We need a portable fillet welding carriage that runs along a stiffener and welds the fillets on both sides in one pass. Our buyers are welding-equipment suppliers who pack it with their own power sources and wire feeders for shipyards and steel shops. We expect about 150 a year. It's a mid-priced product: cost matters, but a spoilt seam costs the user more.

It has to follow the stiffener by itself, with no rail to lay. Plan for flat steel plate 10 mm or thicker, stiffeners up to 280 mm high and 50 mm thick, and fillets up to 8 mm leg. Speed should be adjustable up to 900 mm/min, with 150 N of pull for dragging hoses. Allow 1.5 kg of torch and hose load at each torch. The torches are 350 A MIG with a 16 mm round neck, and a complete torch must go in without being taken apart. Users want 30 mm of fine adjustment up and sideways at each torch, work angles from 40 to 50 degrees, and 8 degrees of push or drag. Supply is 24 V DC, 24 W in steady running. Each welding set needs its own isolated trigger contact.

One person carries it, so 13 kg at most with torches, and it must hang safely from one hand (120 N). It mustn't tip or wander when a hose tugs. Whatever holds it down should let go with one gloved hand, no tools, 60 N at most. At a cross plate it should stop travel and both arcs by itself, in either direction, leaving no more than 250 mm of seam to finish by hand. Expect spatter, grinding dust and plate at up to 60 °C.

# The design

**What the seam asks for**

Three loads shape the carriage. It has to pull 150 N, which on a 50 mm wheel is 3.75 N m at the axle. One torch hangs far out on the other side of the stiffener, with 1.5 kg of torch and hose load on it. And the whole machine is carried by one hand.

**Reaching the far fillet**

Two separate carriages, one on each side, would need matched speeds and two drives. A single carriage with a bridge over the stiffener keeps both torches on one drive. A fixed bridge would have to be lifted over a 280 mm stiffener at every set-down, so this one folds up by 100 degrees at a hinge.

The bridge rides on a milled column with a 120 mm lift. Its underside is 211 mm above the plate at the lowest setting, or 207 mm under one stop screw. The far torch must come down again by as much as the bridge goes up. Its bar and height slide leave 105 mm for this, so the usable height is 207 + 105 = 312 mm.

At full reach the far end weighs about 36 N at 0.29 m from the hinge, or 10.5 N m. Friction alone shouldn't hold that. The fork's noses bear up under a lip 23 mm behind the hinge, with about 460 N, and the clamp lever takes out the play and locks the joint.

**Staying down**

The far head puts the mass centre an estimated 30 mm outside the front tyres: 116 N × 0.03 m = 3.5 N m of tipping. Merely balancing this takes 2.6 kg over the rear wheels, which brings the mass to 14.4 kg and breaks the limit. It would also add little grip. An electromagnet would need more than the few watts left beside the motor, and would let go in a power cut.

Three neodymium blocks under a steel yoke pull about 300 N on 10 mm plate. They act 67.5 mm behind the tipping edge, so they hold 20 N m. With hoses on and the bridge fully out, tipping stays under 11 N m.

A crank of 28 mm radius lifts the magnets by 10.5 mm. Letting go takes 300 N × 27.5 mm = 8.3 N m, plus 3.4 N m to leave the ball detents. At 236 mm that is about 49 N on the grip. The same grip carries the machine, and pulling up on it drives the lever towards "released". A 0.38 mm stainless shoe closes the magnet window, so swarf collects outside and drops off when the magnets rise.

**Drive**

Weight, magnet and hoses press with about 437 N. At a friction of 0.5 that gives 219 N of grip. One driven axle would have about half, 109 N, which is too little, so a size 15 chain joins both axles.

A 5000 rpm motor with a 36:1 gearhead and a 22-tooth worm wheel gives 6.3 rpm, or 992 mm/min. I rate the axle at 5 N m, which is 200 N of pull. With the worm about half efficient, the gearhead delivers 5 / 22 / 0.5 = 0.45 N m at 139 rpm, or 6.6 W. Behind a 70% gearhead that is 9.4 W from a 12 W motor. The worm's 4.8 degree lead also holds the carriage at rest, so there is no brake.

The axles run in 6200 bearings and the worm in 698s. The motor stands upright inside the control box, which keeps the chassis down to 150 × 220 mm.

**Following the stiffener**

Two 40 mm rollers on sliding arms lean on the near face, 232 mm apart. Shortening the leading arm by 10 mm steers the carriage 2.5 degrees inwards, so it keeps pressing against the stiffener. The trailing roller passes over finished weld, so its tread is set 9 mm above the plate, clear of an 8 mm fillet. Slots let it go 8 mm higher or 4 mm lower.

**Aiming the torches**

Each torch has a height slide and a cross slide. All four are the same unit: two 8 mm rods, an M8 screw, 1.25 mm a turn and 40 mm of stroke. Thread friction holds the setting. A swivel sets the work angle and a split clamp sets the lead angle. The clamp opens sideways, so a whole torch is laid in, and phenolic half shells keep welding current off the carriage.

**Processes at 150 a year**

This volume doesn't repay dies for the structure. The chassis, bridge and slides are milled from 6061, and the chassis has both bearing seats of an axle bored in line. The torch brackets, the lever and the sheet parts are laser cut, and bent where needed. That asks for one thickness per piece and bend radii equal to it. Shafts, screws and rollers are turned. Only the tyres need a mould. The worm is case hardened and polished, because it slides on bronze under load.

The gearmotor, worm wheel, chain, bearings, magnets, rods, knobs, switches and torches are bought.

**Wiring and stopping**

The start button pulls in a relay that holds itself through the stop button and the end switch that leads in the chosen direction. The same chain feeds both trigger relays, so a pressed plunger stops travel and arcs together. The trailing switch is out of the chain, so the carriage can back off. No cable runs along the bridge. Leads from the motor and end switches have service loops, and the board comes out with the panel. No two board sockets are alike.

**Building and servicing it**

The end switches go in first, then the worm and gearmotor from above. Gear case, worm wheel, axles and chain follow, and the chain is tensioned before the magnets go in. Then come the lever shaft with its magnet, the under cover, column base, wheels, box, near head, and last the bridge and far head. Four screws open the under cover.

**Check against the brief**

- Stiffener height 280 mm: met, 312 mm.
- Thickness 50 mm: met, 62 mm with the bridge fully out.
- Fillet 8 mm: met, with the tread set 9 mm up or higher.
- Speed 900 mm/min: met, 992.
- Pull 150 N: met by calculation, 200 N from the drive and 219 N of grip; to be tested on scaled plate.
- Torch load 1.5 kg each: met, 20 N m of hold against under 11.
- Fine adjustment 30 mm: met, 40 of stroke. At a 50 degree work angle the near slides stand close to their ends, so the guide arms and the torch's place in its clamp have to be reset to centre them.
- Work angle 40 to 50 degrees: met, 35 to 55 on the narrower side. Above about 47 degrees the height slide runs out, and the near torch has to be drawn back in its clamp, by some 7 mm at 50 degrees.
- Lead angle 8 degrees: met, 10. With the near torch drawn right back and its slides at their ends, the released lever limits it to an estimated 8.5. That is too close to call, so the gap between lever and handle has to be worked out for that pose.
- 24 V, 24 W: met, about 20 W running.
- Mass 13 kg: 11.8 kg, to be confirmed on the scale.
- Release at 60 N: 49 N before friction, or about 53 N if a cold magnet pulls 328 N; to be tested.
- Plate at 60 °C: the magnet should keep about 296 N at 65 °C, to be tested.
- Seam left 250 mm: met, about 220 mm with the lead angle at its worst and the carriage steered 2.5 degrees inwards.
- Stopping at a cross plate: met. The hinge's clamp lever sits on the inner side of the fork. On the outer side it would stand 80 mm out from the chassis, 30 mm past the plunger, and a cross plate higher than 210 mm could halt the carriage with both arcs burning on one spot. The plunger stands out 50 mm and the far head 48, so the plunger has its full 2 mm of travel first; the 2.5 degrees of steering set the far head back by another 13 mm. Whether a gloved hand reaches the clamp lever beside the magnet lever has to be tried.
- Carrying by one hand, 120 N: met in strength, about 62 MPa at the lever's upper screw against the 355 MPa yield of S355; how level it hangs is to be tested.
- Hose tugs: not met yet. There is about 9 N m in reserve against tipping sideways, which some 35 N at the near handle's end, 0.25 m up, uses up. The full 150 N there makes 38 N m lengthwise, while magnet and weight hold at most 32 about the trailing axle in the worse direction. The hoses need an anchor low on the chassis, which isn't in the model yet; wandering to be tested.
- Complete torch with a 16 mm neck: met, laid in from the side.
- Isolated trigger contacts: met, one relay and socket for each welding set.
- Spatter and dust: to be tested.
- Cost: not costed; parts and machining have to be priced at 150 a year before release.

Weak spots still open: with the magnet released, the carriage leans about 0.7 degrees onto skids under the guide arms. Those skids run only 1.5 mm above the plate, so a proud butt weld can catch them: the feet of the roller links must end higher, or the buyer must say how proud the welds stand. The slides are open and need wiping; unless the buyer agrees to that, they must get covers.

design.py (build123d, millimetres) builds the pieces and their assembly, and ends with product, the parts list, where each made piece names the folder of its shop programs. Its other words: bodies: what moves as one, the first standing still; joins: how the copies of a body hold; joints: a tree, each at 0 in the pose drawn; stops: copies that meet at the end of a range; loops: pins that close a linkage; couples: gears, screws, belts and cables; followers: pushed along until they touch; rolls: how it runs on the floor; springs: their two ends; cables: drawn only; order: each copy with the way it comes from, and how far; show: about six seconds of the product at work; along: threaded on before the wire is fixed; pushed: stays until it is moved on; yearly: how many are made in a year; spec: the ratings, loads, sizes and flows of such a product; drives: what moves each axis; tools: tool points with their payload. Part 1 of 4:

FILE: design.py
"""Twin-torch fillet welding carriage. x runs across the stiffener (the front is -x), y along the seam."""
import math
from functools import cache

from build123d import *


# Metric screws: pitch, clearance hole, counterbore
PITCH = {3: 0.5, 4: 0.7, 5: 0.8, 6: 1.0, 8: 1.25, 10: 1.5}
CLEARANCE = {3: 3.4, 4: 4.5, 5: 5.5, 6: 6.6, 8: 8.5, 10: 10.5}
COUNTERBORE = {3: 6.0, 4: 8.0, 5: 9.5}
LEAD_IN, EDGE, PRESS, COUNTERSINK, BUTTON_HEAD = 0.4, 0.3, 0.04, 6.8, 1.65

# Chassis
BODY_W, BODY_L, GROUND_GAP, DECK_Z, DECK_T = 150, 220, 5.5, 63, 8
FRONT, REAR, ROOF_Z = -BODY_W / 2, BODY_W / 2, DECK_Z - DECK_T
WALL_IN, WALL_OUT, END_T, POCKET_R, WELL_R = 35, 45, 7.5, 8, 4.5
COVER_T, COVER_WING_Y, COVER_LEDGE = 2.28, 56, 2.5
COVER_Z = GROUND_GAP + COVER_T
COVER_SCREWS = [(x, y) for x in (-40, 40) for y in (66, BODY_L - 66)]
GUARD_T, GUARD_Z = 1.21, (8, DECK_Z)
GUARD_SCREWS = [(38, 59), (BODY_L / 2, 59), (BODY_L - 38, 59), (END_T / 2, 36), (BODY_L - END_T / 2, 36)]
GROMMET_AT, GROMMET_D = (27, 54), 10

# Wheels and axles
WHEEL_D, WHEEL_W, WHEEL_X, HUB_D, HUB_WEB, HUB_RECESS = 50, 24, 49.5, 40, 13, 28
AXLE_Z = WHEEL_D / 2
CHAIN_PITCH, CHAIN_LINKS, SPROCKET_TEETH, CHAIN_X, SPROCKET_HUB = 4.7625, 82, 18, -31, (18, 6.5)  # size 15 roller chain
WHEELBASE, CHAIN_W, CHAIN_H = 152, 6, 4.2  # 0.4 under 32 pitches: the chain guide takes up the slack
AXLE_Y = ((BODY_L - WHEELBASE) / 2, (BODY_L + WHEELBASE) / 2)
SPROCKET_R = CHAIN_PITCH / 2 / math.sin(math.pi / SPROCKET_TEETH)
CHAIN_LIFT, CHAIN_ADJUST, CHAIN_WAY = 6, (-2, 5.5), 5.6  # how far the guide lifts the lower run, how far it can be set from there, and its channel
CHAIN_LEDGE, CHAIN_FENCE, CHAIN_BOSS_H, CHAIN_SLOT_W = (60, 5), (86, 3), 10, 6.35
CHAIN_LEDGE_Z = AXLE_Z - SPROCKET_R - CHAIN_H / 2 + CHAIN_LIFT
CHAIN_SCREWS = [(BODY_L / 2 + y, CHAIN_LEDGE_Z + CHAIN_WAY + CHAIN_BOSS_H / 2) for y in (-20, 20)]
AXLE_D, AXLE_SHOULDER, JOURNAL_END, AXLE_END = 14, 35.8, 61, 74
AXLE_BEARING, WORM_BEARING, SEAT_FIT = (10, 30, 9), (8, 19, 6), 0.01  # 6200 and 698 in N7 seats, which the heat of the weld loosens
KEY, KEY_L, KEY_X, KEY_DEPTH, HUB_KEYWAY = 3, 10, 55.5, 1.8, 6.4  # DIN 6885 A
PLATE_T, PLATE_SIZE, PLATE_BORE, PLATE_SCREWS = 1.9, (38, 38), 24, [(11.5, 15), (-11.5, -15)]
SPACER_D, SPACER_BORE, SEAL_T, SEAL_SQUEEZE = 14, 10.1, 2, 0.35
SPACER_L = WHEEL_X - AXLE_SHOULDER - AXLE_BEARING[2]

# Worm drive
MODULE, WORM_D, WHEEL_TEETH, GEAR_W, GEAR_D, GEAR_HUB, BACKLASH = 1.25, 15, 22, 12, 31.4, (22, 6.5), 0.15
LEAD_ANGLE = math.asin(MODULE / WORM_D)
WORM_LEAD = math.pi * MODULE / math.cos(LEAD_ANGLE)
GEAR_R = WHEEL_TEETH * WORM_LEAD / math.tau
WORM_X, WORM_Y = -9, AXLE_Y[0] + GEAR_R + WORM_D / 2
WORM_THREAD, WORM_SHOULDER, WORM_NECK, WORM_TOP, WORM_PIN_Z = 8, 11, 10.5, 24.5, 21
WORM_TIP_W = WORM_LEAD / 2 + BACKLASH - 2.5 * MODULE * math.tan(math.radians(20))
GEAR_PIN_X, SPROCKET_PIN_X = WORM_X + (GEAR_W + GEAR_HUB[1]) / 2, CHAIN_X + 3.7
BOSS_W = 26
BOSS, BOSS_WINDOW = (WORM_X - BOSS_W / 2, WORM_X + BOSS_W / 2, 43.7, 68), (50.3, 12, 38)
CASE_T, CASE_H, CASE_END, CASE_SCREW_Y = PLATE_T, 47, 54, (16, 36)
CASE_HALF, CASE_Y = BOSS_W / 2 + 0.1 + CASE_T, (END_T + 0.1, BOSS[2] - 0.2)
COUPLING_D, COUPLING_L, COUPLING_KEYWAY, SLEEVE_D, SLEEVE_BORE, WORM_RELIEF = 13, 18.5, (2, 5), WORM_BEARING[1] - 0.1, 15.4, 15
GEARHEAD, GEARHEAD_H, GEARHEAD_OFFSET, GEARHEAD_HOLES, GEARHEAD_RATIO, PILOT_H, MOTOR_RPM = 42, 42, 8, 34, 36, 2, 5000
MOTOR_SCREWS = [(WORM_X + a * GEARHEAD_HOLES / 2, WORM_Y - GEARHEAD_OFFSET + b * GEARHEAD_HOLES / 2) for a in (-1, 1) for b in (-1, 1)]
COUPLING_Z = AXLE_Z + WORM_SHOULDER + WORM_BEARING[2]
SLEEVE_L = DECK_Z - PILOT_H - COUPLING_Z - 0.2

# Magnet lever. It stands released; pushed forward and away from the torch's handle, it lets the magnet down
LEVER_T, LEVER_W, LEVER_Y, LEVER_KNEE_Z, LEVER_BEND_R, LEVER_FOOT_Z = 6.35, 24, 84, 142, 70, 81
GRIP_AT, GRIP_D, GRIP_L, GRIP_RECESS, GRIP_RECESS_D = (-71, 257), 24, 85, 10, 17
PIVOT_X, PIVOT_Z, SHAFT_D, ROCKER_T, ROCKER_R, ROCKER_PIN = 23, 40, 12, 10, 10.5, 4
TAB_W, TAB_L, TAB_HOLES, DECK_SLOT = 16, 59, (36, 52), (3.5, 33)
CRANK_R, CRANK_PIN, MAGNET_LIFT = 28, (10, 32), 10.5
CRANK_SLOT_H = CRANK_PIN[0] + 0.1
DETENT_R, DETENT_HOLE, DETENT_GAP, BALL_R, TAIL = 20, (3.8, 1.5), 0.2, 2.25, (14, 23)  # the two detents hold 3.4 N m against the lifted magnet's 1 N m
LEAN = math.degrees(math.asin(MAGNET_LIFT / 2 / CRANK_R))
MAGNET_X, MAGNET_Y, MAGNET_SIZE, MAGNET_GAP = -6, 124, (35, 27, 13), 6  # three, north-south-north: 300 N on 10 mm plate, 34 N when lifted
SHOE_T, SHOE_LAP = 0.38, 7.5
YOKE_W, YOKE_L, YOKE_Z = MAGNET_SIZE[0], 3 * MAGNET_SIZE[1], MAGNET_GAP + MAGNET_SIZE[2]  # with the magnet down
YOKE_TOP = PIVOT_Z - (MAGNET_LIFT + CRANK_SLOT_H) / 2  # the yoke is the floor of the crank pin's slot
LIFTER_X, LIFTER_L, LIFTER_SCREW_Y, LIFTER_SINK, LIFTER_GUIDE_Y = (-15.5, 11.5), 108, 29, 8.5, 47.5
LIFTER_GAP, LIFTER_SLOT, YOKE_RELIEF, GUIDE_SCREW_D, GUIDE_HOLE, CRANK_PIN_HOLE = 20.5, 17, (28, 7.2), 8, 8.2, CRANK_PIN[0] - 0.03
LIFTER_H = ROOF_Z - MAGNET_LIFT - YOKE_TOP
CRANK_PIN_AT = (PIVOT_X - CRANK_R * math.cos(math.radians(LEAN)), MAGNET_Y, PIVOT_Z + MAGNET_LIFT / 2)
LEVER_SHAFT_D = SHAFT_D - 0.03
HOLDER_Y = LEVER_Y + ROCKER_T / 2
BUSH_D, BLOCK_T, BLOCK_SCREW_Z = 14, 10, 10.5
BUSH_Y = (LEVER_Y - 1.2, MAGNET_Y + ROCKER_T / 2 + 1.2)
BLOCK_Y = (BUSH_Y[0] - BLOCK_T / 2, BUSH_Y[1] + BLOCK_T / 2)
SHAFT_Y = (BUSH_Y[0] - BLOCK_T, BUSH_Y[1] + BLOCK_T)
SHUTTER_T, SHUTTER_SIZE, SHUTTER_HOLE, SHUTTER_RECESS, SHUTTER_TRAVEL = 0.76, (42, 16.4), (17.8, 10.4), 0.9, (-8.5, 0.5)
SHUTTER_X = PIVOT_X + TAB_W / 2 + 0.1 - SHUTTER_HOLE[0] / 2
SHUTTER_WAY = (SHUTTER_X - SHUTTER_SIZE[0] / 2 + SHUTTER_TRAVEL[0], SHUTTER_X + SHUTTER_SIZE[0] / 2 + SHUTTER_TRAVEL[1])
FRAME_T, FRAME_W, FRAME_END = 1.21, 24, 4.5
FRAME_SCREW_X = (SHUTTER_WAY[0] - FRAME_END, SHUTTER_WAY[1] + FRAME_END)

# Stop plungers; pressed right in, they still stand 3 ahead of the guide rollers' hoods
STOP_X, STOP_Z, STOP_BOSS, STOP_FLANGE, STOP_SCREW_X, STOP_D, STOP_TIP = 16, 19, (20, 24), (48, 8), 17.5, 10, 50
STOP_TRAVEL, STOP_ROOM, STOP_COLLAR = 2, (14, 15), 3

# Control box
BOX_D, BOX_FRONT_Z, BOX_REAR_Z, BOX_T, BOX_FLANGE, PANEL_T = 76, 225, 208, 1.52, 12.3, 1.9
SLOPE = math.degrees(math.atan((BOX_FRONT_Z - BOX_REAR_Z) / BODY_W))
PANEL = Pos(FRONT, 0, BOX_FRONT_Z) * Rot(0, SLOPE, 0)  # the panel's top face, from its front near corner
SCREW_Y, PANEL_SCREW_HOLE = (7.5, BOX_D - 7.5), 3.8
PANEL_SCREWS = [(s, y) for s in (9, 103) for y in SCREW_Y]
TOGGLES, BUTTONS, DIAL_AT = [(31, 20), (31, 56), (96, 38)], [(71, 21), (71, 55)], (126, 55)
DISPLAY_AT, DISPLAY_SIZE, DISPLAY_TABS = (126, 25), (14, 22), (-6, -2, 2, 6)
DISPLAY_WINDOW = [size + 0.4 for size in DISPLAY_SIZE]
TOGGLE_PINS = (0, -7, 7)  # common first
BAR_SIDE, BAR_SCREW_Y = 12, (22, BOX_D - 22)
BAR_X = (FRONT + BOX_T + BAR_SIDE / 2, REAR - PANEL_T - BOX_T - BAR_SIDE / 2)
BOX_SCREW_Z = (DECK_Z + BAR_SIDE / 2, 178)
POWER_AT, FUSE_AT, TRIGGERS = (38, 124), (38, 96), [(26, 176), (50, 176)]
BOARD_SIZE, BOARD_R, BOARD_T, BOARD_Z, BOARD_SPACER_L, CLINCH_D = (60, 108), 2, 1.6, 132, 35, 4.2
BOARD_HOLES = [(x, y) for x in (-22, 22) for y in (-37, 37)]
BOARD = Plane((REAR - PANEL_T - BOARD_SPACER_L, BOX_D / 2, BOARD_Z), x_dir=(0, -1, 0), z_dir=(-1, 0, 0)).location  # on the panel's rear plate, and comes out with it
BOARD_SCREWS = [(BOX_D / 2 - u, BOARD_Z + v) for u, v in BOARD_HOLES]
SOCKETS = {"power": (0, -46, 2, 3.96, 0), "motor": (-25, -22, 2, 2.5, 90), "encoder": (-25, -6, 4, 2, 90), "weld": (-25, 24, 6, 2, 90),
           "ends": (25, -25, 4, 2.5, 90), "run": (25, -9, 7, 2, 90), "triggers": (25, 17, 5, 2.5, 90),
           "display": (10, 48, 5, 2, 0), "dial": (-7, 48, 3, 2, 0)}  # middle, pins, pitch and direction of each; no two are alike, so a plug fits only its own

# Guide arms
ARM_Z, ARM_WAY, ARM_SIDE, ARM_L, ARM_HEAD_L, ARM_GROOVE, ARM_GROOVE_FROM = 36, 12, 11.9, 150, 8, (7, 1.5), 9
ARM_Y = (-ARM_SIDE / 2, BODY_L + ARM_SIDE / 2)
GUIDE_X, GUIDE_T, GUIDE_W, GUIDE_Z, GUIDE_SCREW_X, GUIDE_SCREW_Z = -59.5, 18, 29, (18, 54), (-67, -52), (24, 48)
ROLLER_D, ROLLER_DISC, ROLLER_HUB, ROLLER_H, ROLLER_Z, ROLLER_OFFSET, ROLLER_BUSH = 40, 5, 18, 10, 9, -15, (10, 12, 10)  # the tread runs above an 8 mm fillet
HOOD_T, HOOD_Z, HOOD_IN, HOOD_FRONT, HOOD_SKIRT, HOOD_H, HOOD_SCREW_Y, HOOD_SCREW_Z = 3.04, 23.3, 21, 9, 4, 16.5, 10, 11.8
LINK_T, LINK_W, LINK_TOP, LINK_TOE, SKID_Z = 4.76, 16, 11, -32, 1.5
ARM_LIP, LINK_HOLE, LINK_SLOT_W, ROLLER_LIFT = 2.5, 5.3, 4.8, (-4, 8)
STIFFENER, STIFFENER_X, STIFFENER_Y = (12.7, 370, 88.9), -235, -113
ROLLER_X = STIFFENER_X + ROLLER_D / 2
LINK_X = ROLLER_X + HOOD_IN + HOOD_T
ARM_X = LINK_X + LINK_T

# Column and bridge
BEAM_W = 40
BEAM_Y = -BEAM_W / 2
BASE_X, BASE_Z = (-100, -17), (ARM_Z + ARM_WAY / 2, 53)
LEG_T, LEG_TAIL, LEG_SINK, TAIL_SCREW_Z = 21, (9, 7), 8, 12.5
BASE_DOWEL, BASE_DOWELS, DOWEL_DEPTH = (6, 14), [(x, 47.5) for x in (-69, -23)], 9
DOWEL_SLOT = [(BASE_DOWELS[1][0] + s * 0.75, BASE_DOWELS[1][1]) for s in (-1, 1)]  # the first dowel locates the base, the second only levels it
COLUMN_T, COLUMN_H, LIFT_T, LIFT_H, LIFT_TRAVEL, UPPER_WING_Z, LOWER_WING_Z = 18, 159, 11, 160, 120, 152, 9
COLUMN_X = BASE_X[0]
FOOT_L, FOOT_T, FOOT_BACK, FOOT_H, FOOT_SCREW_X, FOOT_SCREW_Y = 52, 13, 14, 39, 31, 10.5
COLUMN_SCREWS = [(y, 30) for y in (-4.9, 4.9)]
DOVE_MOUTH, DOVE_DEPTH, DOVE_ANGLE, DOVE_PLAY, DOVE_CUTTER = 18, 7, 60, 0.1, 16
DOVE_FLARE = 1 / math.tan(math.radians(DOVE_ANGLE))
TONGUE_H, TRACK_W, TRACK_DEPTH, SLIDER_TRACK = DOVE_DEPTH - 0.2, 5.2, 2, 3.3
LIFT_BLOCK, LIFT_BLOCK_SCREWS = (16, 24), [(y, -17) for y in (-5.5, 5.5)]
HEAD_H, HEAD_SCREW_Y, HEAD_LIP, HEAD_NOTCH, HEAD_END, KNUCKLE_W = 18, 12, 16, 35, 86, 14
HEAD_Z = BASE_Z[1] + LIFT_H
HEAD_SCREW_X = (COLUMN_X - LIFT_T - LIFT_BLOCK[0] / 2, COLUMN_X - LIFT_T / 2)
HINGE_HOLE, KNUCKLE_PLAY, FORK_SLOPE_X = 8.1, 0.05, 1
FORK_SLIT = (-42, 5)  # its end and width: it lets the clamp lever close the fork
HINGE_X, HINGE_Z, FOLD = COLUMN_X + COLUMN_T - HEAD_END, HEAD_Z + HEAD_H / 2, 100
BRIDGE_L, BRIDGE_Z, FORK_STEP, FORK_NOSE, NOSE_Z, FORK_SLOT, BRIDGE_STOP_X = 163, (-11, 5), -24, 23, 1, -10, -154
SLIDER_T, SLIDER_END, SLIDER_WING_X, REACH_OUT = 11, -250, -17, 48
SLIDER_Z = HINGE_Z + BRIDGE_Z[1]
HEAD_PLATE, HEAD_PLATE_T, HEAD_PLATE_X = (-25, 65, -8, 20), 8, (34, 46, 58)

# Slides
SLIDE_W, SLIDE_T, SLIDE_L, SLIDE_WALL, SLIDE_BACK, CAP_T, STROKE = 55, 25, 98, 7, 8, 8, 40
SCREW_AXIS, ROD_X, ROD_D, ROD_SEAT, LEAD_M, LEAD_JOURNAL = 17, 13.5, 8, 4.5, 8, 6
CAP_SCREWS = [(-15, 4), (15, 4), (-23.6, 20), (23.6, 20)]
MOUNT_X, MOUNT_PITCH, EDGE_X, EDGE_Z = 15, 14, 24, 25
CROSS_W, CROSS_L, NUT_D, NUT_L = 40, SLIDE_L - STROKE, 12, 16
THRUST_D, THRUST_FLANGE, THRUST_RECESS = 9, (12, 1.5), 12.5
KNOB_WASHER = (6.4, 18, 1.6)
KNOB_D, KNOB_H, KNOB_HUB, KNOB_PIN_Z = 50, 27, (20, 13), 6
KNOB_Z = SLIDE_L / 2 + CAP_T + KNOB_WASHER[2] + 0.1
FAR_X, FAR_Z, FAR_SPAN, FAR_SET = -411, 218, 33, (-13, -5)  # FAR_SET: how far the cross and height slides stand from their middles
NEAR_X, NEAR_Z, NEAR_SPAN, NEAR_SET = -8, 122, 22, (0, 12)
NEAR_OFFSET = -17  # the near cross block is stepped, so that its slide has half the stroke each way from the corner
SLIDER_L = SLIDER_END - FAR_X - SLIDE_W / 2
REACH_IN = HINGE_X - BRIDGE_L - FAR_X - SLIDE_W / 2
UPRIGHT_T, UPRIGHT_Z, UPRIGHT_SCREWS = 8, (44, 144), [(x, 51) for x in (-17, 0, 17)]

# Torch bar and holders
TORCH_BAR_D, TORCH_BAR_L, TORCH_BAR_Z, TORCH_BAR_AT, TORCH_BAR_FLAT, TORCH_BAR_SCREWS = 20.637, 320, 138, (10, 17), (8, 32), (7, 20)
TORCH_BAR_BORE, BAR_TRAVEL, BAR_FLANGE, BAR_BOSS = 20.8, (-100, 20), (60, 6), (30, 34, 38)
BRACKET_T, BRACKET_R, ARC_R, FAR_REACH, BRACKET_LEG = 4.76, 28, 20, 42, (20, 51)
FAR_PIVOT_Z, FAR_ANGLE, FAR_SWING, FAR_TIP = 115, 39, (-11, 151), 149
NEAR_PIVOT, NEAR_ANGLE, NEAR_SWING, NEAR_TIP = (-92, 139), 44, (-9, 11), 181
SWIVEL_L, SWIVEL_T, SWIVEL_TOP, LEDGE, LOCK_ANGLE = 44, 10, 26, (24, 28, 8), 16
CLAMP_L, CLAMP_H, CLAMP_BORE, CLAMP_GAP, CLAMP_BACK, CLAMP_CAP_T, CLAMP_NOTCH = 32, 42, 25, 8, 12.7, 13, (8, 4)
TORCH_Y, LEAD_Y, LEAD_SWING, NECK_D = 34, 19, 10, 16
INSULATOR_D, INSULATOR_BORE, INSULATOR_RIM, INSULATOR_GAP = CLAMP_BORE - 0.06, NECK_D - 0.03, (27, 2), 2.4  # the clamp screws draw the shells tight on the neck
INSULATOR_L = CLAMP_L + 0.2 + 2 * INSULATOR_RIM[1]
PIVOT_HOLE, LEAD_HOLE = 5.3, 6.3
CLAMP_SCREWS = [(x, z) for x in (-10.5, 10.5) for z in (-16.8, 16.8)]
LOCK_AT = (-ARC_R * math.sin(math.radians(LOCK_ANGLE)), ARC_R * math.cos(math.radians(LOCK_ANGLE)))
NECK_FROM, NECK_PLAIN, FAR_NECK_TO, NEAR_NECK_TO, HANDLE_NOSE, HANDLE_BEND, HANDLE_L, SLEEVE_TO = 99, 127, 176, 215, (11, 4), 12, 97, 172
HANDLE_FROM = NEAR_NECK_TO - HANDLE_NOSE[0] * math.sin(math.radians(HANDLE_BEND)) - HANDLE_NOSE[1] * math.cos(math.radians(HANDLE_BEND))
STICK_OUT = (NEAR_TIP + INSULATOR_L / 2 - HANDLE_FROM, NEAR_TIP - INSULATOR_L / 2 - NECK_PLAIN)  # the plain length of the neck slides in the insulator

PX, NX, PY, NY, PZ, NZ = (1, 0, 0), (-1, 0, 0), (0, 1, 0), (0, -1, 0), (0, 0, 1), (0, 0, -1)
UP, DOWN = (Align.CENTER, Align.CENTER, Align.MIN), (Align.CENTER, Align.CENTER, Align.MAX)
CUT = Mode.SUBTRACT


# ---------------------------------------------------------------- features

def on(out, points):
    """Places at these points whose z axes point along out."""
    return [Plane(p, x_dir=PY if out[0] else PX, z_dir=out).location for p in points]


def block(x0, x1, y0, y1, z0, z1, mode=Mode.ADD):
    with Locations((x0, y0, z0)):
        Box(x1 - x0, y1 - y0, z1 - z0, align=Align.MIN, mode=mode)


def panel(plane, u0, u1, v0, v1, radius=0):
    """A rectangular sketch on a plane."""
    with BuildSketch(plane) as sketch:
        with Locations(((u0 + u1) / 2, (v0 + v1) / 2)):
            RectangleRounded(u1 - u0, v1 - v0, radius) if radius else Rectangle(u1 - u0, v1 - v0)
    return sketch.sketch


def outline(plane, corners):
    """A sketch through corners (u, v) or (u, v, radius)."""
    with BuildSketch(plane) as sketch:
        area = sum(a[0] * b[1] - a[1] * b[0] for a, b in zip(corners, corners[1:] + corners[:1]))
        Polygon(*[c[:2] for c in corners][::1 if area > 0 else -1], align=None)
        for u, v, radius in (c for c in corners if len(c) > 2):
            fillet(sketch.vertices().sort_by_distance((u, v, 0))[0], radius)
    return sketch.sketch


def slot(plane, a, b, width):
    """A round-ended sketch between two centres."""
    with BuildSketch(plane) as sketch:
        SlotCenterPoint(((a[0] + b[0]) / 2, (a[1] + b[1]) / 2), b, width)
    return sketch.sketch


def turned(corners, mode=Mode.ADD):
    """Revolves corners (radius, z) about z."""
    revolve(outline(Plane.XZ, corners), Axis.Z, mode=mode)


def drill(places, d, depth, point=False, mouth=0):
    with Locations(*places):
        Cylinder(d / 2, depth, align=DOWN, mode=CUT)
        if mouth:
            Cone(d / 2, d / 2 + mouth, mouth, align=DOWN, mode=CUT)
    if point:
        with Locations(*[p * Pos(0, 0, -depth) for p in places]):
            Cone(0, d / 2, 0.3 * d, align=DOWN, mode=CUT)


def tap(places, m, depth):
    """A blind thread, with three pitches of core hole under it."""
    drill(places, m - PITCH[m] if m != 8 else 6.8, depth + 3 * PITCH[m], point=True)
    drill(places, m, depth)


def counterbore(places, m, depth, sink=None):
    drill(places, CLEARANCE[m], depth)
    drill(places, COUNTERBORE[m], sink or m + 0.2)


def dovetail(plane, depth, play=0.0):
    """The dovetail's section, from its mouth at v = 0."""
    mouth, foot = DOVE_MOUTH / 2 - play, DOVE_MOUTH / 2 - play + depth * DOVE_FLARE
    return outline(plane, [(-mouth, 0), (mouth, 0), (foot, depth), (-foot, depth)])


def flange(plane, t, width):
    """The section of a square bend of inside radius t: it leaves a wall that fills u = 0 to t at v = -2 t, and its outside lies at v = 0."""
    with BuildSketch(plane) as sketch:
        with Locations((2 * t, -2 * t)):
            Circle(2 * t)
            Circle(t, mode=CUT)
            Rectangle(2 * t, 2 * t, align=(Align.MAX, Align.MIN), mode=Mode.INTERSECT)
        with Locations((2 * t, 0)):
            Rectangle(width - 2 * t, t, align=(Align.MIN, Align.MAX))
    return sketch.sketch


def tube(bore, outside, length, edge=EDGE):
    """A bush along z with broken edges."""
    a, b = bore / 2, outside / 2
    with BuildPart() as part:
        turned([(a + edge, 0), (b - edge, 0), (b, edge), (b, length - edge), (b - edge, length), (a + edge, length), (a, length - edge), (a, edge)] if edge
               else [(a, 0), (b, 0), (b, length), (a, length)])
    return part.part


def round_piece(corners):
    with BuildPart() as part:
        turned(corners)
    return part.part


def polar(radius, degrees, centre=(0, 0)):
    return centre[0] + radius * math.cos(math.radians(degrees)), centre[1] + radius * math.sin(math.radians(degrees))


def xz(y):
    """The plane at y with u = x and v = z; it faces -y."""
    return Plane.XZ.offset(-y)


# ---------------------------------------------------------------- chassis and drive

def cover_outline(plane, inset, wing):
    x, y0, y1 = WALL_IN - inset, END_T - COVER_LEDGE + inset, COVER_WING_Y + inset
    side = [(x, y0, POCKET_R - inset), (x, y1, 3 + inset), (wing, y1, 3)]
    side += [(u, BODY_L - v, r) for u, v, r in side[::-1]]
    return outline(plane, side + [(-u, v, r) for u, v, r in side[::-1]])


def make_chassis():
    """Milled from the solid, with both bearing seats of an axle bored in line."""
    with BuildPart() as part:
        extrude(panel(Plane.XY.offset(GROUND_GAP), FRONT, REAR, 0, BODY_L), DECK_Z - GROUND_GAP)
        block(WALL_OUT, REAR, 0, BODY_L, GROUND_GAP, ROOF_Z, CUT)
        # front wheel well, drive room, cover recess and worm boss
        extrude(panel(Plane.YZ.offset(FRONT), END_T, BODY_L - END_T, -10, ROOF_Z, WELL_R), -FRONT - WALL_OUT, mode=CUT)
        extrude(panel(Plane.XY, -WALL_IN, WALL_IN, END_T, BODY_L - END_T, POCKET_R), ROOF_Z, mode=CUT)
        extrude(cover_outline(Plane.XY, 0, WALL_OUT + 3), COVER_Z, mode=CUT)
        extrude(panel(Plane.XY.offset(GROUND_GAP), *BOSS, 4), ROOF_Z - GROUND_GAP)
        block(BOSS[0], BOSS[1], BOSS[2], *BOSS_WINDOW, CUT)
        seat = DECK_Z - AXLE_Z + WORM_SHOULDER + WORM_BEARING[2]
        drill(on(PZ, [(WORM_X, WORM_Y, DECK_Z)]), WORM_BEARING[1] - SEAT_FIT, seat, mouth=LEAD_IN)
        drill(on(PZ, [(WORM_X, WORM_Y, DECK_Z)]), WORM_RELIEF, seat + 0.5)
        for side, out in ((-1, NX), (1, PX)):
            drill(on(out, [(side * WALL_OUT, y, AXLE_Z) for y in AXLE_Y]), AXLE_BEARING[1] - SEAT_FIT, WALL_OUT - WALL_IN, mouth=LEAD_IN)
            drill(on(out, [(side * WALL_OUT, y + side * u, AXLE_Z + v) for y in AXLE_Y for u, v in PLATE_SCREWS]), 3, WALL_OUT - WALL_IN)
        # deck: motor, box bars, grommet, magnet guides, gear case, and the lever slot with its shutter
        drill(on(PZ, [(x, y, DECK_Z) for x, y in MOTOR_SCREWS + [(x, y) for x in BAR_X for y in BAR_SCREW_Y]]), 4, DECK_T)
        drill(on(PZ, [(*GROMMET_AT, DECK_Z)]), GROMMET_D, DECK_T)
        drill(on(PZ, [(MAGNET_X, MAGNET_Y + s * LIFTER_GUIDE_Y, DECK_Z) for s in (-1, 1)]), 6, DECK_T)
        extrude(panel(Plane.XY.offset(DECK_Z), *DECK_SLOT, LEVER_Y - 1.5, LEVER_Y + ROCKER_T + 1.5, 4.5), -DECK_T - 1, mode=CUT)
        extrude(panel(Plane.XY.offset(DECK_Z), *SHUTTER_WAY, *[HOLDER_Y + s * (SHUTTER_SIZE[1] / 2 + 0.3) for s in (-1, 1)], 4.5), -SHUTTER_RECESS, mode=CUT)
        drill(on(PZ, [(x, HOLDER_Y, DECK_Z) for x in FRAME_SCREW_X] + [(WORM_X, y, DECK_Z) for y in CASE_SCREW_Y]), 3, DECK_T)
        # front wall: chain guide
        for y, z in CHAIN_SCREWS:
            extrude(slot(Plane.YZ.offset(-WALL_OUT), *[(y, z + v) for v in CHAIN_ADJUST], CHAIN_SLOT_W), WALL_OUT - WALL_IN, mode=CUT)
        # rear wall: shaft blocks
        counterbore(on(PX, [(WALL_OUT, y, PIVOT_Z + s * BLOCK_SCREW_Z) for y in BLOCK_Y for s in (-1, 1)]), 4, WALL_OUT - WALL_IN)
        tap(on(NZ, [(x, y, COVER_Z) for x, y in COVER_SCREWS]), 3, 6.5)
        tap(on(NX, [(FRONT, y, z) for y, z in GUARD_SCREWS]), 3, 6)
        for y, out in ((0, NY), (BODY_L, PY)):
            drill(on(out, [(STOP_X, y, STOP_Z)]), 8, END_T)
            drill(on(out, [(STOP_X - STOP_SCREW_X, y, STOP_Z)]), 4, END_T)
            tap(on(out, [(STOP_X + STOP_SCREW_X, y, STOP_Z)]), 4, 8.2)
            drill(on(out, [(x, y, GUIDE_SCREW_Z[0]) for x in GUIDE_SCREW_X]), 5, END_T)
        drill(on(NY, [(x, 0, TAIL_SCREW_Z) for x in GUIDE_SCREW_X]), 5, END_T)
        drill(on(NY, [(x, 0, z) for x, z in BASE_DOWELS]), BASE_DOWEL[0] - 0.03, END_T + 0.5)
        drill(on(PY, [(x, BODY_L, GUIDE_SCREW_Z[1]) for x in GUIDE_SCREW_X] + [(NEAR_X + x, BODY_L, z) for x, z in UPRIGHT_SCREWS]), 5, END_T + 1)
    return part.part


def make_under_cover():
    """The magnet and the worm boss reach through it, down to the shoe"""
    with BuildPart() as part:
        extrude(cover_outline(Plane.XY, 0.4, WALL_OUT - 0.4), COVER_T)
        extrude(panel(Plane.XY, BOSS[0] - 0.6, BOSS[1] + 0.6, BOSS[2] - 0.6, BOSS[3] + 0.6, 4), COVER_T, mode=CUT)
        extrude(panel(Plane.XY, MAGNET_X - YOKE_W / 2 - 1, MAGNET_X + YOKE_W / 2 + 1, MAGNET_Y - YOKE_L / 2 - 1, MAGNET_Y + YOKE_L / 2 + 1, 1), COVER_T, mode=CUT)
        drill(on(NZ, [(x, y, 0) for x, y in COVER_SCREWS]), CLEARANCE[3], COVER_T, mouth=(COUNTERSINK - CLEARANCE[3]) / 2)
    return part.part


def make_magnet_shoe():
    """Not magnetic. Bonded under the cover, it shuts both windows; swarf drops off it when the magnet is lifted"""
    with BuildPart() as part:
        extrude(panel(Plane.XY, MAGNET_X - YOKE_W / 2 - SHOE_LAP, MAGNET_X + YOKE_W / 2 + SHOE_LAP, BOSS[2] - SHOE_LAP, MAGNET_Y + YOKE_L / 2 + SHOE_LAP, 4), SHOE_T)
    return part.part


def make_spatter_guard():
    """Brass, to which spatter doesn't stick"""
    with BuildPart() as part:
        extrude(panel(Plane.XY, 0, BODY_L, *GUARD_Z, 2), GUARD_T)
        drill(on(NZ, [(y, z, 0) for y, z in GUARD_SCREWS]), CLEARANCE[3], GUARD_T)
    return part.part


AXLE_PROFILE = [(4, AXLE_END), (5, AXLE_END - 1), (5, JOURNAL_END + 3.15), (3.85, JOURNAL_END + 3.15), (3.85, JOURNAL_END), (5, JOURNAL_END),
                (5, AXLE_SHOULDER), (AXLE_D / 2 - 0.31, AXLE_SHOULDER), (AXLE_D / 2 - 0.01, AXLE_SHOULDER - 0.3)]


def make_axle():
    """Along z. Ground journals for 6200 bearings, M10 ends, keyseats and pin holes"""
    with BuildPart() as part:
        turned([(0, AXLE_END), *AXLE_PROFILE, *[(r, -z) for r, z in AXLE_PROFILE[::-1]], (0, -AXLE_END)])
        for s in (-1, 1):
            extrude(slot(xz(-5), (0, s * KEY_X - (KEY_L - KEY) / 2), (0, s * KEY_X + (KEY_L - KEY) / 2), KEY), -KEY_DEPTH, mode=CUT)
        drill(on(NY, [(0, -AXLE_D / 2, GEAR_PIN_X)]), 3, AXLE_D)
        drill(on(NY, [(0, -AXLE_D / 2, SPROCKET_PIN_X)]), 2.5, AXLE_D)
    return part.part


def make_wheel_hub():
    with BuildPart() as part:
        turned([(5.4, 0), (HUB_D / 2, 0), (HUB_D / 2, WHEEL_W), (HUB_RECESS / 2 + 0.5, WHEEL_W), (HUB_RECESS / 2, WHEEL_W - 0.5), (HUB_RECESS / 2, HUB_WEB), (5, HUB_WEB), (5, LEAD_IN)])
        block(0, HUB_KEYWAY, -KEY / 2, KEY / 2, 0, HUB_WEB, CUT)
    return part.part


def make_tyre():
    """Nitrile rubber, vulcanised on the hub."""
    return round_piece([(HUB_D / 2, 0), (WHEEL_D / 2, 0, 1.5), (WHEEL_D / 2, WHEEL_W, 1.5), (HUB_D / 2, WHEEL_W)])


def make_wheel_spacer():
    return tube(SPACER_BORE, SPACER_D, SPACER_L)


def make_axle_seal():
    return tube(SPACER_D - 2 * SEAL_SQUEEZE, PLATE_BORE + 2 * SEAL_SQUEEZE, SEAL_T, 0)


def make_bearing_plate():
    with BuildPart() as part:
        with BuildSketch():
            RectangleRounded(*PLATE_SIZE, 3)
            Circle(PLATE_BORE / 2, mode=CUT)
        extrude(amount=PLATE_T)
        drill(on(PZ, [(u, v, PLATE_T) for u, v in PLATE_SCREWS]), CLEARANCE[3], PLATE_T)
    return part.part


WORM_JOURNAL, WORM_FILLET = WORM_BEARING[0] + 0.004, 0.6  # k5
WORM_PROFILE = [(3.6, WORM_TOP), (WORM_JOURNAL / 2, WORM_TOP - 0.4), (WORM_JOURNAL / 2, WORM_SHOULDER), (WORM_NECK / 2, WORM_SHOULDER), (WORM_NECK / 2, WORM_THREAD, WORM_FILLET),
                (WORM_D / 2 + MODULE - 1, WORM_THREAD), (WORM_D / 2 + MODULE, WORM_THREAD - 1), (WORM_D / 2 + MODULE, 1 - WORM_THREAD), (WORM_D / 2 + MODULE - 1, -WORM_THREAD),
                (WORM_NECK / 2, -WORM_THREAD, WORM_FILLET), (WORM_NECK / 2, -WORM_SHOULDER), (WORM_JOURNAL / 2, -WORM_SHOULDER), (WORM_JOURNAL / 2, 0.4 - WORM_SHOULDER - WORM_BEARING[2]),
                (3.6, -WORM_SHOULDER - WORM_BEARING[2])]


def make_worm():
    """Single start, right hand, with hardened and polished flanks, on two 698 bearings"""
    root, depth = WORM_D / 2 - 1.25 * MODULE, 2.25 * MODULE + 0.3
    mouth = WORM_TIP_W / 2 + depth * math.tan(math.radians(20))
    turn = Solid.sweep(outline(Plane.XZ, [(root, -WORM_TIP_W / 2), (root + depth, -mouth), (root + depth, mouth), (root, WORM_TIP_W / 2)]).face(),
                       Wire([Edge.make_helix(WORM_LEAD, WORM_LEAD, root)]), is_frenet=True)
    with BuildPart() as part:
        turned([(0, WORM_TOP), *WORM_PROFILE, (0, WORM_PROFILE[-1][1])])
        for k in range(-3, 3):
            add(turn.moved(Pos(0, 0, k * WORM_LEAD)), mode=CUT)
        drill(on(PX, [(4, 0, WORM_PIN_Z)]), 2.5, 8)
    return part.part


def make_gear_case():
    """Along x, with its top at z = 0. With the worm boss, the chassis end, the cover and two seals it shuts the worm wheel in its grease"""
    t, (start, end) = CASE_T, CASE_Y
    with BuildPart() as part:
        block(start, end, 0, CASE_HALF - 2 * t, -t, 0)
        extrude(flange(Plane((start, CASE_HALF, 0), x_dir=NZ, z_dir=PX), t, CASE_H), end - start)
        block(end, CASE_END, CASE_HALF - t, CASE_HALF, -CASE_H, -3 * t)
        mirror(about=Plane.XZ)
        drill(on(PY, [(AXLE_Y[0], CASE_HALF, AXLE_Z - ROOF_Z)]), PLATE_BORE, 2 * CASE_HALF)
        drill(on(PZ, [(y, 0, 0) for y in CASE_SCREW_Y]), CLEARANCE[3], t)
    return part.part


CHAIN_FENCE_X = CHAIN_X + CHAIN_W / 2 + 0.5


def make_chain_guide():
    """Its ledge lifts the lower run to tension the chain, and its fence keeps that run off the magnets"""
    (length, t), wall, boss = CHAIN_LEDGE, Plane.YZ.offset(-WALL_IN), CHAIN_LEDGE_Z + CHAIN_WAY
    y0, y1, low, top = (BODY_L - length) / 2 - 2, (BODY_L + length) / 2 + 2, CHAIN_LEDGE_Z - t, boss + CHAIN_BOSS_H
    with BuildPart() as part:
        extrude(panel(Plane.YZ.offset(CHAIN_FENCE_X), y0, y0 + CHAIN_FENCE[0] + 2, low, top, 2), CHAIN_FENCE[1])
        for z0, z1 in ((low, CHAIN_LEDGE_Z), (boss, top)):
            extrude(panel(wall, y0, y1, z0, z1, 2), CHAIN_FENCE_X + WALL_IN)
        drill(on(NX, [(-WALL_IN, y, z) for y, z in CHAIN_SCREWS]), 5, CHAIN_FENCE_X + CHAIN_FENCE[1] + WALL_IN)
    return part.part


def make_coupling():
    """Pinned to the worm and keyed to the gearhead's 8 mm shaft"""
    r = COUPLING_D / 2
    with BuildPart() as part:
        turned([(4, 0), (r - 1, 0), (r, 1), (r, COUPLING_L - EDGE), (r - EDGE, COUPLING_L), (4 + LEAD_IN, COUPLING_L), (4, COUPLING_L - LEAD_IN)])
        block(0, COUPLING_KEYWAY[1], -COUPLING_KEYWAY[0] / 2, COUPLING_KEYWAY[0] / 2, 0, COUPLING_L, CUT)
        drill(on(PY, [(0, r, AXLE_Z + WORM_PIN_Z - COUPLING_Z)]), 2.5, COUPLING_D)
    return part.part


def make_worm_spacer():
    return tube(SLEEVE_BORE, SLEEVE_D, SLEEVE_L)


# ---------------------------------------------------------------- magnet and lever

def make_lever():
    """Flat, about its pivot."""
    foot, knee, grip = ((x - PIVOT_X, z - PIVOT_Z) for x, z in ((PIVOT_X, LEVER_FOOT_Z), (PIVOT_X, LEVER_KNEE_Z), GRIP_AT))
    with BuildPart() as part:
        with BuildSketch():
            with BuildLine():
                FilletPolyline(foot, knee, grip, radius=LEVER_BEND_R)
                offset(amount=LEVER_W / 2)
            make_face()
        extrude(amount=LEVER_T)
        drill(on(NZ, [(*grip, 0)]), CLEARANCE[10], LEVER_T)
        drill(on(NZ, [(0, r, 0) for r in TAB_HOLES]), 5, LEVER_T)
    return part.part


GRIP_PROFILE = [(9, 0), (GRIP_D / 2, 30), (GRIP_D / 2, GRIP_L - 2), (GRIP_D / 2 - 2, GRIP_L)]


def make_grip():
    with BuildPart() as part:
        turned([(0, 0), *GRIP_PROFILE, (0, GRIP_L)])
        drill([Pos(0, 0, GRIP_L)], CLEARANCE[10], GRIP_L)
        drill([Pos(0, 0, GRIP_L)], GRIP_RECESS_D, GRIP_RECESS)
    return part.part


def shaft_holes(r):
    """The pin holes of the holder and the crank lie square to each other, so that each pin can be driven right through."""
    return on(PX, [(r, 0, HOLDER_Y - SHAFT_Y[0])]) + on(PY, [(0, r, MAGNET_Y - SHAFT_Y[0])])


def make_lever_shaft():
    r, length = LEVER_SHAFT_D / 2, SHAFT_Y[1] - SHAFT_Y[0]
    with BuildPart() as part:
        turned([(0, 0), (r - 0.5, 0), (r, 0.5), (r, length - 0.5), (r - 0.5, length), (0, length)])
        drill(shaft_holes(SHAFT_D / 2), ROCKER_PIN, SHAFT_D)
    return part.part


def rocker(arm, side):
    """A hub for the lever shaft with this arm, and a tail that has a detent hole for each of the lever's positions in one side"""
    half, length = TAIL[0] / 2, TAIL[1]
    with BuildPart() as part:
        with BuildSketch(Plane.XY.offset(-ROCKER_T / 2)) as sketch:
            Circle(ROCKER_R)
            add([arm, outline(Plane.XY, [(-half, 0), (-half, -length, 3), (half, -length, 3), (half, 0)])])
            fillet([v for v in sketch.vertices() if math.hypot(v.X, v.Y) < ROCKER_R + 1 and abs(v.Y) > 0.01], 3)
        extrude(amount=ROCKER_T)
        drill(on(PZ, [(0, 0, ROCKER_T / 2)]), SHAFT_D, ROCKER_T, mouth=LEAD_IN)
        drill(on((0, 0, side), [(*polar(DETENT_R, a - 90), side * ROCKER_T / 2) for a in (-LEAN, LEAN)]), *DETENT_HOLE)
    return part.part


def make_lever_holder():
    with BuildPart() as part:
        add(rocker(slot(Plane.XY, (0, 0), polar(TAB_L - TAB_W / 2 + 1, 90 + LEAN), TAB_W), 1))
        drill(on(PZ, [(*polar(r, 90 + LEAN), ROCKER_T / 2) for r in TAB_HOLES]), CLEARANCE[5], ROCKER_T)
        drill(on(PX, [(ROCKER_R, 0, 0)]), ROCKER_PIN, 2 * ROCKER_R)
    return part.part


def make_slot_shutter():
    """The lever holder slides it along, so that the deck's slot stays shut against spatter"""
    with BuildPart() as part:
        with BuildSketch():
            RectangleRounded(*SHUTTER_SIZE, 5)
            Rectangle(*SHUTTER_HOLE, mode=CUT)
        extrude(amount=SHUTTER_T)
    return part.part


def make_shutter_frame():
    """Keeps the shutter in its recess"""
    with BuildPart() as part:
        extrude(panel(Plane.XY, FRAME_SCREW_X[0] - FRAME_END, FRAME_SCREW_X[1] + FRAME_END, -FRAME_W / 2, FRAME_W / 2, 4), FRAME_T)
        extrude(panel(Plane.XY, *DECK_SLOT, -ROCKER_T / 2 - 0.7, ROCKER_T / 2 + 0.7, 1), FRAME_T, mode=CUT)
        drill(on(NZ, [(x, 0, 0) for x in FRAME_SCREW_X]), CLEARANCE[3], FRAME_T)
    return part.part


def make_lift_crank():
    with BuildPart() as part:
        add(rocker(slot(Plane.XY, (0, 0), (-CRANK_R, 0), 17), -1))
        drill(on(PZ, [(-CRANK_R, 0, ROCKER_T / 2)]), CRANK_PIN_HOLE, ROCKER_T, mouth=LEAD_IN)
        drill(on(PY, [(0, ROCKER_R, 0)]), ROCKER_PIN, ROCKER_R + TAIL[1])
    return part.part


def make_shaft_block():
    """Sits in the corner of deck and rear wall, with a ball plunger under the shaft"""
    reach, top, low = WALL_IN - PIVOT_X, ROOF_Z - PIVOT_Z, -DETENT_R - 7
    with BuildPart() as part:
        extrude(outline(Plane.XY.offset(-BLOCK_T / 2), [(-ROCKER_R, low, 2), (reach, low), (reach, top), (-ROCKER_R, top, 2)]), BLOCK_T)
        drill(on(PZ, [(0, 0, BLOCK_T / 2)]) + on(NZ, [(0, 0, -BLOCK_T / 2)]), BUSH_D, BLOCK_T, mouth=LEAD_IN)
        drill(on(PZ, [(0, -DETENT_R, BLOCK_T / 2)]), 8, BLOCK_T)
        tap(on(PX, [(reach, s * BLOCK_SCREW_Z, 0) for s in (-1, 1)]), 4, 11.5)
    return part.part


def make_magnet_yoke():
    """Closes the flux behind the magnets; the crank's relief lies over the middle one, where little passes"""
    t, (length, depth) = YOKE_TOP - YOKE_Z, YOKE_RELIEF
    with BuildPart() as part:
        extrude(panel(Plane.XY, -YOKE_W / 2, YOKE_W / 2, -YOKE_L / 2, YOKE_L / 2), t)
        extrude(panel(Plane.XY.offset(t), YOKE_W / 2 - length, YOKE_W, -ROCKER_T / 2 - 1, ROCKER_T / 2 + 1, 5), -depth, mode=CUT)
        drill(on(PZ, [(0, s * LIFTER_SCREW_Y, t) for s in (-1, 1)]), 5, t)
    return part.part


GUIDE_SCREW_L, GUIDE_SCREW_HEAD, GUIDE_SCREW_SLOT = ROOF_Z - YOKE_TOP, (12, 5), (1.6, 2)
GUIDE_SCREW_PROFILE = [(2.4, -DECK_T), (3, 0.6 - DECK_T), (3, -1.5), (2.3, -1.5), (2.3, 0), (GUIDE_SCREW_D / 2, 0), (GUIDE_SCREW_D / 2, GUIDE_SCREW_L),
                       (GUIDE_SCREW_HEAD[0] / 2, GUIDE_SCREW_L), (GUIDE_SCREW_HEAD[0] / 2, GUIDE_SCREW_L + GUIDE_SCREW_HEAD[1])]


def make_magnet_guide_screw():
    """A shoulder screw whose M6 ends flush with the deck; its head bears the magnet's pull"""
    (r, top), (width, depth) = GUIDE_SCREW_PROFILE[-1], GUIDE_SCREW_SLOT
    with BuildPart() as part:
        turned([(0, -DECK_T), *GUIDE_SCREW_PROFILE, (0, top)])
        block(-r, r, -width / 2, width / 2, top - depth, top, CUT)
    return part.part


def make_magnet_bracket():
    """Slides on two shoulder screws; the crank pin works in its greased slot, which the yoke closes from below"""
    face = Plane.YZ.offset(LIFTER_X[1])
    with BuildPart() as part:
        extrude(panel(Plane.XY, *LIFTER_X, -LIFTER_L / 2, LIFTER_L / 2, 2), LIFTER_H)
        extrude(panel(face, -ROCKER_T / 2 - 1, ROCKER_T / 2 + 1, 0, LIFTER_H), -LIFTER_GAP, mode=CUT)
        extrude(panel(face, -CRANK_PIN[1] / 2 - 4.5, CRANK_PIN[1] / 2 + 4.5, -CRANK_SLOT_H, CRANK_SLOT_H, 3.5), -LIFTER_SLOT, mode=CUT)
        counterbore(on(PZ, [(0, s * LIFTER_SCREW_Y, LIFTER_H) for s in (-1, 1)]), 5, LIFTER_H, LIFTER_SINK)
        drill(on(PZ, [(0, s * LIFTER_GUIDE_Y, LIFTER_H) for s in (-1, 1)]), GUIDE_HOLE, LIFTER_H)
    return part.part


# ---------------------------------------------------------------- end stops

def make_plunger_housing():
    (d, h), (length, t) = STOP_BOSS, STOP_FLANGE
    with BuildPart() as part:
        with BuildSketch():
            Circle(length / 2)
            Rectangle(length, d + 1, mode=Mode.INTERSECT)
        extrude(amount=t)
        Cylinder(d / 2, h, align=UP)
        drill(on(PZ, [(0, 0, h)]), STOP_D, h, mouth=LEAD_IN)
        drill(on(NZ, [(0, 0, 0)]), *STOP_ROOM)
        counterbore(on(PZ, [(s * STOP_SCREW_X, 0, t) for s in (-1, 1)]), 4, t, 3)
    return part.part


PLUNGER_PROFILE = [(STOP_D / 2 - 0.03, STOP_TIP, 4), (STOP_D / 2 - 0.03, STOP_ROOM[1]), (6.7, STOP_ROOM[1]), (6.7, STOP_ROOM[1] - STOP_COLLAR),
                   (5.2, STOP_ROOM[1] - STOP_COLLAR), (5.2, STOP_TRAVEL + 0.3), (4.9, STOP_TRAVEL)]
SPRING = {"wire": 0.9, "outer": 13, "active_coils": 4, "free_length": 17, "fitted_length": STOP_ROOM[1] - STOP_COLLAR}


def make_stop_plunger():
    return round_piece([(0, STOP_TIP), *PLUNGER_PROFILE, (0, STOP_TRAVEL)])


def make_plunger_spring():
    return tube(SPRING["outer"] - 2 * SPRING["wire"], SPRING["outer"], SPRING["fitted_length"], 0)


# ---------------------------------------------------------------- control box

BOX_BACK = REAR - PANEL_T
TOP_FLANGE, TOP_LIP, REAR_FLANGE_Z = (4, 145), (110, 7.2), (DECK_Z, 202)  # behind the last screw only a lip is left, to let the board through
SIDE_X, SIDE_DROP = (FRONT + 2 * BOX_T, BOX_BACK - 2 * BOX_T), PANEL_T + 2 * BOX_T


def wall_top(x, below):
    """The height at x of a plane that lies so far below the panel's face."""
    return BOX_FRONT_Z - (x - FRONT) * math.tan(math.radians(SLOPE)) - below / math.cos(math.radians(SLOPE))


def side_corners(start):
    return [(start, DECK_Z), (SIDE_X[1], DECK_Z), (SIDE_X[1], wall_top(SIDE_X[1], SIDE_DROP)), (start, wall_top(start, SIDE_DROP))]


def side_holes(y):
    """Places of the holes for a side's clinch nuts, and of its clearance hole."""
    return [PANEL * Pos(s, v, -PANEL_T) for s, v in PANEL_SCREWS if v == y] + on(PX, [(BOX_BACK, y, BOX_SCREW_Z[1])]), on(PX, [(BOX_BACK, y, BOX_SCREW_Z[0])])

def box_side(start):
    """The near side from x = start, with flanges for the panel."""
    clinched, plain = side_holes(SCREW_Y[0])
    with BuildPart() as part:
        extrude(outline(xz(0), side_corners(start)), -BOX_T)
        for end, width in (TOP_LIP[0], BOX_FLANGE), (TOP_FLANGE[1], TOP_LIP[1]):
            extrude(flange(Plane(PANEL * Plane.YZ.offset(TOP_FLANGE[0]).location * Pos(0, -PANEL_T)), BOX_T, width), end - TOP_FLANGE[0])
        extrude(flange(Plane((BOX_BACK, 0, DECK_Z), x_dir=PY, z_dir=NZ), BOX_T, BOX_FLANGE), DECK_Z - REAR_FLANGE_Z[1])
        drill(clinched, CLINCH_D, BOX_T)
        drill(plain, CLEARANCE[3], BOX_T)
    return part.part


def make_box_shell():
    """Near side and front in one blank."""
    t = BOX_T
    with BuildPart() as part:
        add(box_side(SIDE_X[0]))
        extrude(flange(Plane((FRONT, 0, DECK_Z), x_dir=PY, z_dir=PZ), t, BOX_D), wall_top(SIDE_X[0], SIDE_DROP) - DECK_Z)
        block(FRONT, FRONT + t, 2 * t + 1, BOX_D, DECK_Z, wall_top(FRONT + t, PANEL_T + 0.2))
        drill(on(NX, [(FRONT, y, BOX_SCREW_Z[0]) for y in SCREW_Y]), CLEARANCE[3], t)
    return part.part


def make_box_side():
    """Welded to the front along the corner"""
    with BuildPart() as part:
        add(box_side(FRONT + BOX_T))
        mirror(about=xz(BOX_D / 2), mode=Mode.REPLACE)
    return part.part


PANEL_HOLES = [(p, PANEL_SCREW_HOLE) for p in PANEL_SCREWS] + [(p, 12.2) for p in TOGGLES + BUTTONS] + [(DIAL_AT, 7.2)]
REAR_HOLES = [((y, z), PANEL_SCREW_HOLE) for y in SCREW_Y for z in BOX_SCREW_Z] + [(POWER_AT, 20.2)] + [(p, 12.2) for p in (FUSE_AT, *TRIGGERS)]
REAR_HOLES += [(p, CLEARANCE[3]) for p in BOARD_SCREWS]


def make_panel():
    """Sloping control panel and rear plate in one."""
    tip, under = ((PANEL * Pos(0, 0, z)).position for z in (0, -PANEL_T))
    with BuildPart() as part:
        extrude(outline(xz(0), [(tip.X, tip.Z), (REAR, BOX_REAR_Z, 2 * PANEL_T), (REAR, DECK_Z), (BOX_BACK, DECK_Z),
                                (BOX_BACK, wall_top(BOX_BACK, PANEL_T), PANEL_T), (under.X, under.Z)]), -BOX_D)
        for (s, y), d in PANEL_HOLES:
            drill([PANEL * Pos(s, y)], d, PANEL_T)
        for (y, z), d in REAR_HOLES:
            drill(on(PX, [(REAR, y, z)]), d, PANEL_T)
        with BuildSketch(Plane(PANEL * Pos(*DISPLAY_AT))):
            Rectangle(*DISPLAY_WINDOW)
        extrude(amount=-PANEL_T, mode=CUT)
    return part.part


def make_box_bar():
    half = BAR_SIDE / 2
    with BuildPart() as part:
        extrude(panel(Plane.XY, -half, half, 3.5, BOX_D - 3.5), BAR_SIDE)
        drill(on(PZ, [(0, y, BAR_SIDE) for y in BAR_SCREW_Y]), CLEARANCE[4], BAR_SIDE)
        drill(on(PX, [(half, y, half) for y in SCREW_Y]), 3, BAR_SIDE)
    return part.part


def make_controller_board():
    with BuildPart() as part:
        with BuildSketch():
            RectangleRounded(*BOARD_SIZE, BOARD_R)
            with Locations(*BOARD_HOLES):
                Circle(1.6, mode=CUT)
        extrude(amount=BOARD_T)
    return part.part


# ---------------------------------------------------------------- guides

def make_guide_arm():
    """A lip on its head keeps the link upright. The clamp screw's tip runs in the groove, whose end keeps the arm in."""
    half, side, (width, depth) = ARM_SIDE / 2, LINK_W / 2, ARM_GROOVE
    with BuildPart() as part:
        extrude(panel(Plane.YZ, -half, half, -half, half), ARM_L)
        block(0, ARM_HEAD_L, -side, side + ARM_LIP, -half, half)
        block(-ARM_LIP, 0, side + 0.1, side + ARM_LIP, -half, half)
        extrude(slot(xz(-half), (ARM_GROOVE_FROM + width / 2, 0), (GUIDE_X - ARM_X + 2.5 - width / 2, 0), width), -depth, mode=CUT)
        tap(on(NX, [(0, 0, 0)]), 5, 13)
    return part.part


def make_guide_block():
    """Its channel lies against the chassis"""
    with BuildPart() as part:
        extrude(panel(xz(0), -GUIDE_W / 2, GUIDE_W / 2, GUIDE_Z[0] - ARM_Z, GUIDE_Z[1] - ARM_Z), -GUIDE_T)
        block(-GUIDE_W / 2, GUIDE_W / 2, 0, ARM_WAY, -ARM_WAY / 2, ARM_WAY / 2, CUT)
        counterbore(on(PY, [(x - GUIDE_X, GUIDE_T, z - ARM_Z) for x in GUIDE_SCREW_X for z in GUIDE_SCREW_Z]), 5, GUIDE_T)
        drill(on(PY, [(0, GUIDE_T, 0)]), 5, GUIDE_T - ARM_WAY)
    return part.part


def make_roller_link():
    """Flat, about the arm's axis. Its foot is a skid, on which the front-heavy carriage rests when the magnet is released; the roller's height is set in its slots."""
    half, knee, skid, (low, high), play = LINK_W / 2, -ARM_SIDE / 2 - 1.5, SKID_Z - ARM_Z, ROLLER_LIFT, (LINK_SLOT_W - 4) / 2
    with BuildPart() as part:
        extrude(outline(Plane.XY, [(-half, LINK_TOP, 5), (-half, knee, 1.5), (LINK_TOE, knee - 1.5, 6), (LINK_TOE, skid, 5), (half, skid, 8), (half, LINK_TOP, 5)]), LINK_T)
        for s in (-1, 1):
            extrude(slot(Plane.XY, *[(ROLLER_OFFSET + s * HOOD_SCREW_Y, HOOD_SCREW_Z + lift - ARM_Z) for lift in (low + play, high - play)], LINK_SLOT_W), LINK_T, mode=CUT)
        drill(on(NZ, [(0, 0, 0)]), LINK_HOLE, LINK_T)
    return part.part


HOOD_FLAT, HOOD_RELIEF, HOOD_HOLE = HOOD_IN - HOOD_T, 1.5, 8.2
HOOD_CORNER = HOOD_IN + HOOD_T - 0.5  # the skirts reach back to close the corners


def make_roller_bracket():
    """A hood round the roller, about the roller's axis; its top is at z = 0."""
    t, end = HOOD_T, HOOD_FLAT - HOOD_RELIEF
    with BuildPart() as part:
        block(-HOOD_FRONT, HOOD_FLAT, 0, end, -t, 0)
        block(-HOOD_SKIRT, end, end, HOOD_FLAT, -t, 0)
        extrude(flange(Plane((-HOOD_SKIRT, HOOD_IN + t, 0), x_dir=NZ, z_dir=PX), t, HOOD_H), HOOD_SKIRT + end)
        block(end, HOOD_CORNER, HOOD_IN, HOOD_IN + t, -HOOD_H, -2 * t - HOOD_RELIEF)
        mirror(about=Plane.XZ)
        extrude(flange(Plane((HOOD_IN + t, 0, 0), x_dir=NZ, z_dir=NY), t, HOOD_H), end, both=True)
        drill(on(PZ, [(0, 0, 0)]), HOOD_HOLE, t)
        drill(on(PX, [(HOOD_IN + t, s * HOOD_SCREW_Y, HOOD_SCREW_Z - HOOD_Z) for s in (-1, 1)]), 4, t)
    return part.part


ROLLER_PROFILE = [(ROLLER_HUB / 2 - 0.3, ROLLER_H), (ROLLER_HUB / 2, ROLLER_H - 0.3), (ROLLER_HUB / 2, ROLLER_DISC), (ROLLER_D / 2 - 1, ROLLER_DISC),
                  (ROLLER_D / 2, ROLLER_DISC - 1), (ROLLER_D / 2, 1), (ROLLER_D / 2 - 1, 0)]


def make_guide_roller():
    bore = ROLLER_BUSH[1] / 2
    return round_piece([(bore, 0), (bore, ROLLER_H - LEAD_IN), (bore + LEAD_IN, ROLLER_H), *ROLLER_PROFILE])


ROLLER_JOURNAL, ROLLER_HEAD = HOOD_Z - HOOD_T - ROLLER_Z + 0.1, 2.5
ROLLER_AXLE_PROFILE = [(3.2, ROLLER_JOURNAL + 11.5), (4, ROLLER_JOURNAL + 10.7), (4, ROLLER_JOURNAL + 2), (3.1, ROLLER_JOURNAL + 2), (3.1, ROLLER_JOURNAL),
                       (ROLLER_BUSH[0] / 2 - 0.02, ROLLER_JOURNAL), (ROLLER_BUSH[0] / 2 - 0.02, 0), (7.5, 0), (7.5, -ROLLER_HEAD)]


def make_roller_axle():
    """M8 at the top; two spanner flats on the head"""
    with BuildPart() as part:
        turned([(0, ROLLER_AXLE_PROFILE[0][1]), *ROLLER_AXLE_PROFILE, (0, -ROLLER_HEAD)])
        block(-8, 8, 6.5, 8, -ROLLER_HEAD, 0, CUT)
        block(-8, 8, -8, -6.5, -ROLLER_HEAD, 0, CUT)
    return part.part


def stiffener():
    """The sample workpiece."""
    with BuildPart() as part:
        extrude(panel(Plane.XY, -STIFFENER[0], 0, 0, STIFFENER[1]), STIFFENER[2])
    return part.part


# ---------------------------------------------------------------- column and bridge

FOOT_X = COLUMN_X + COLUMN_T
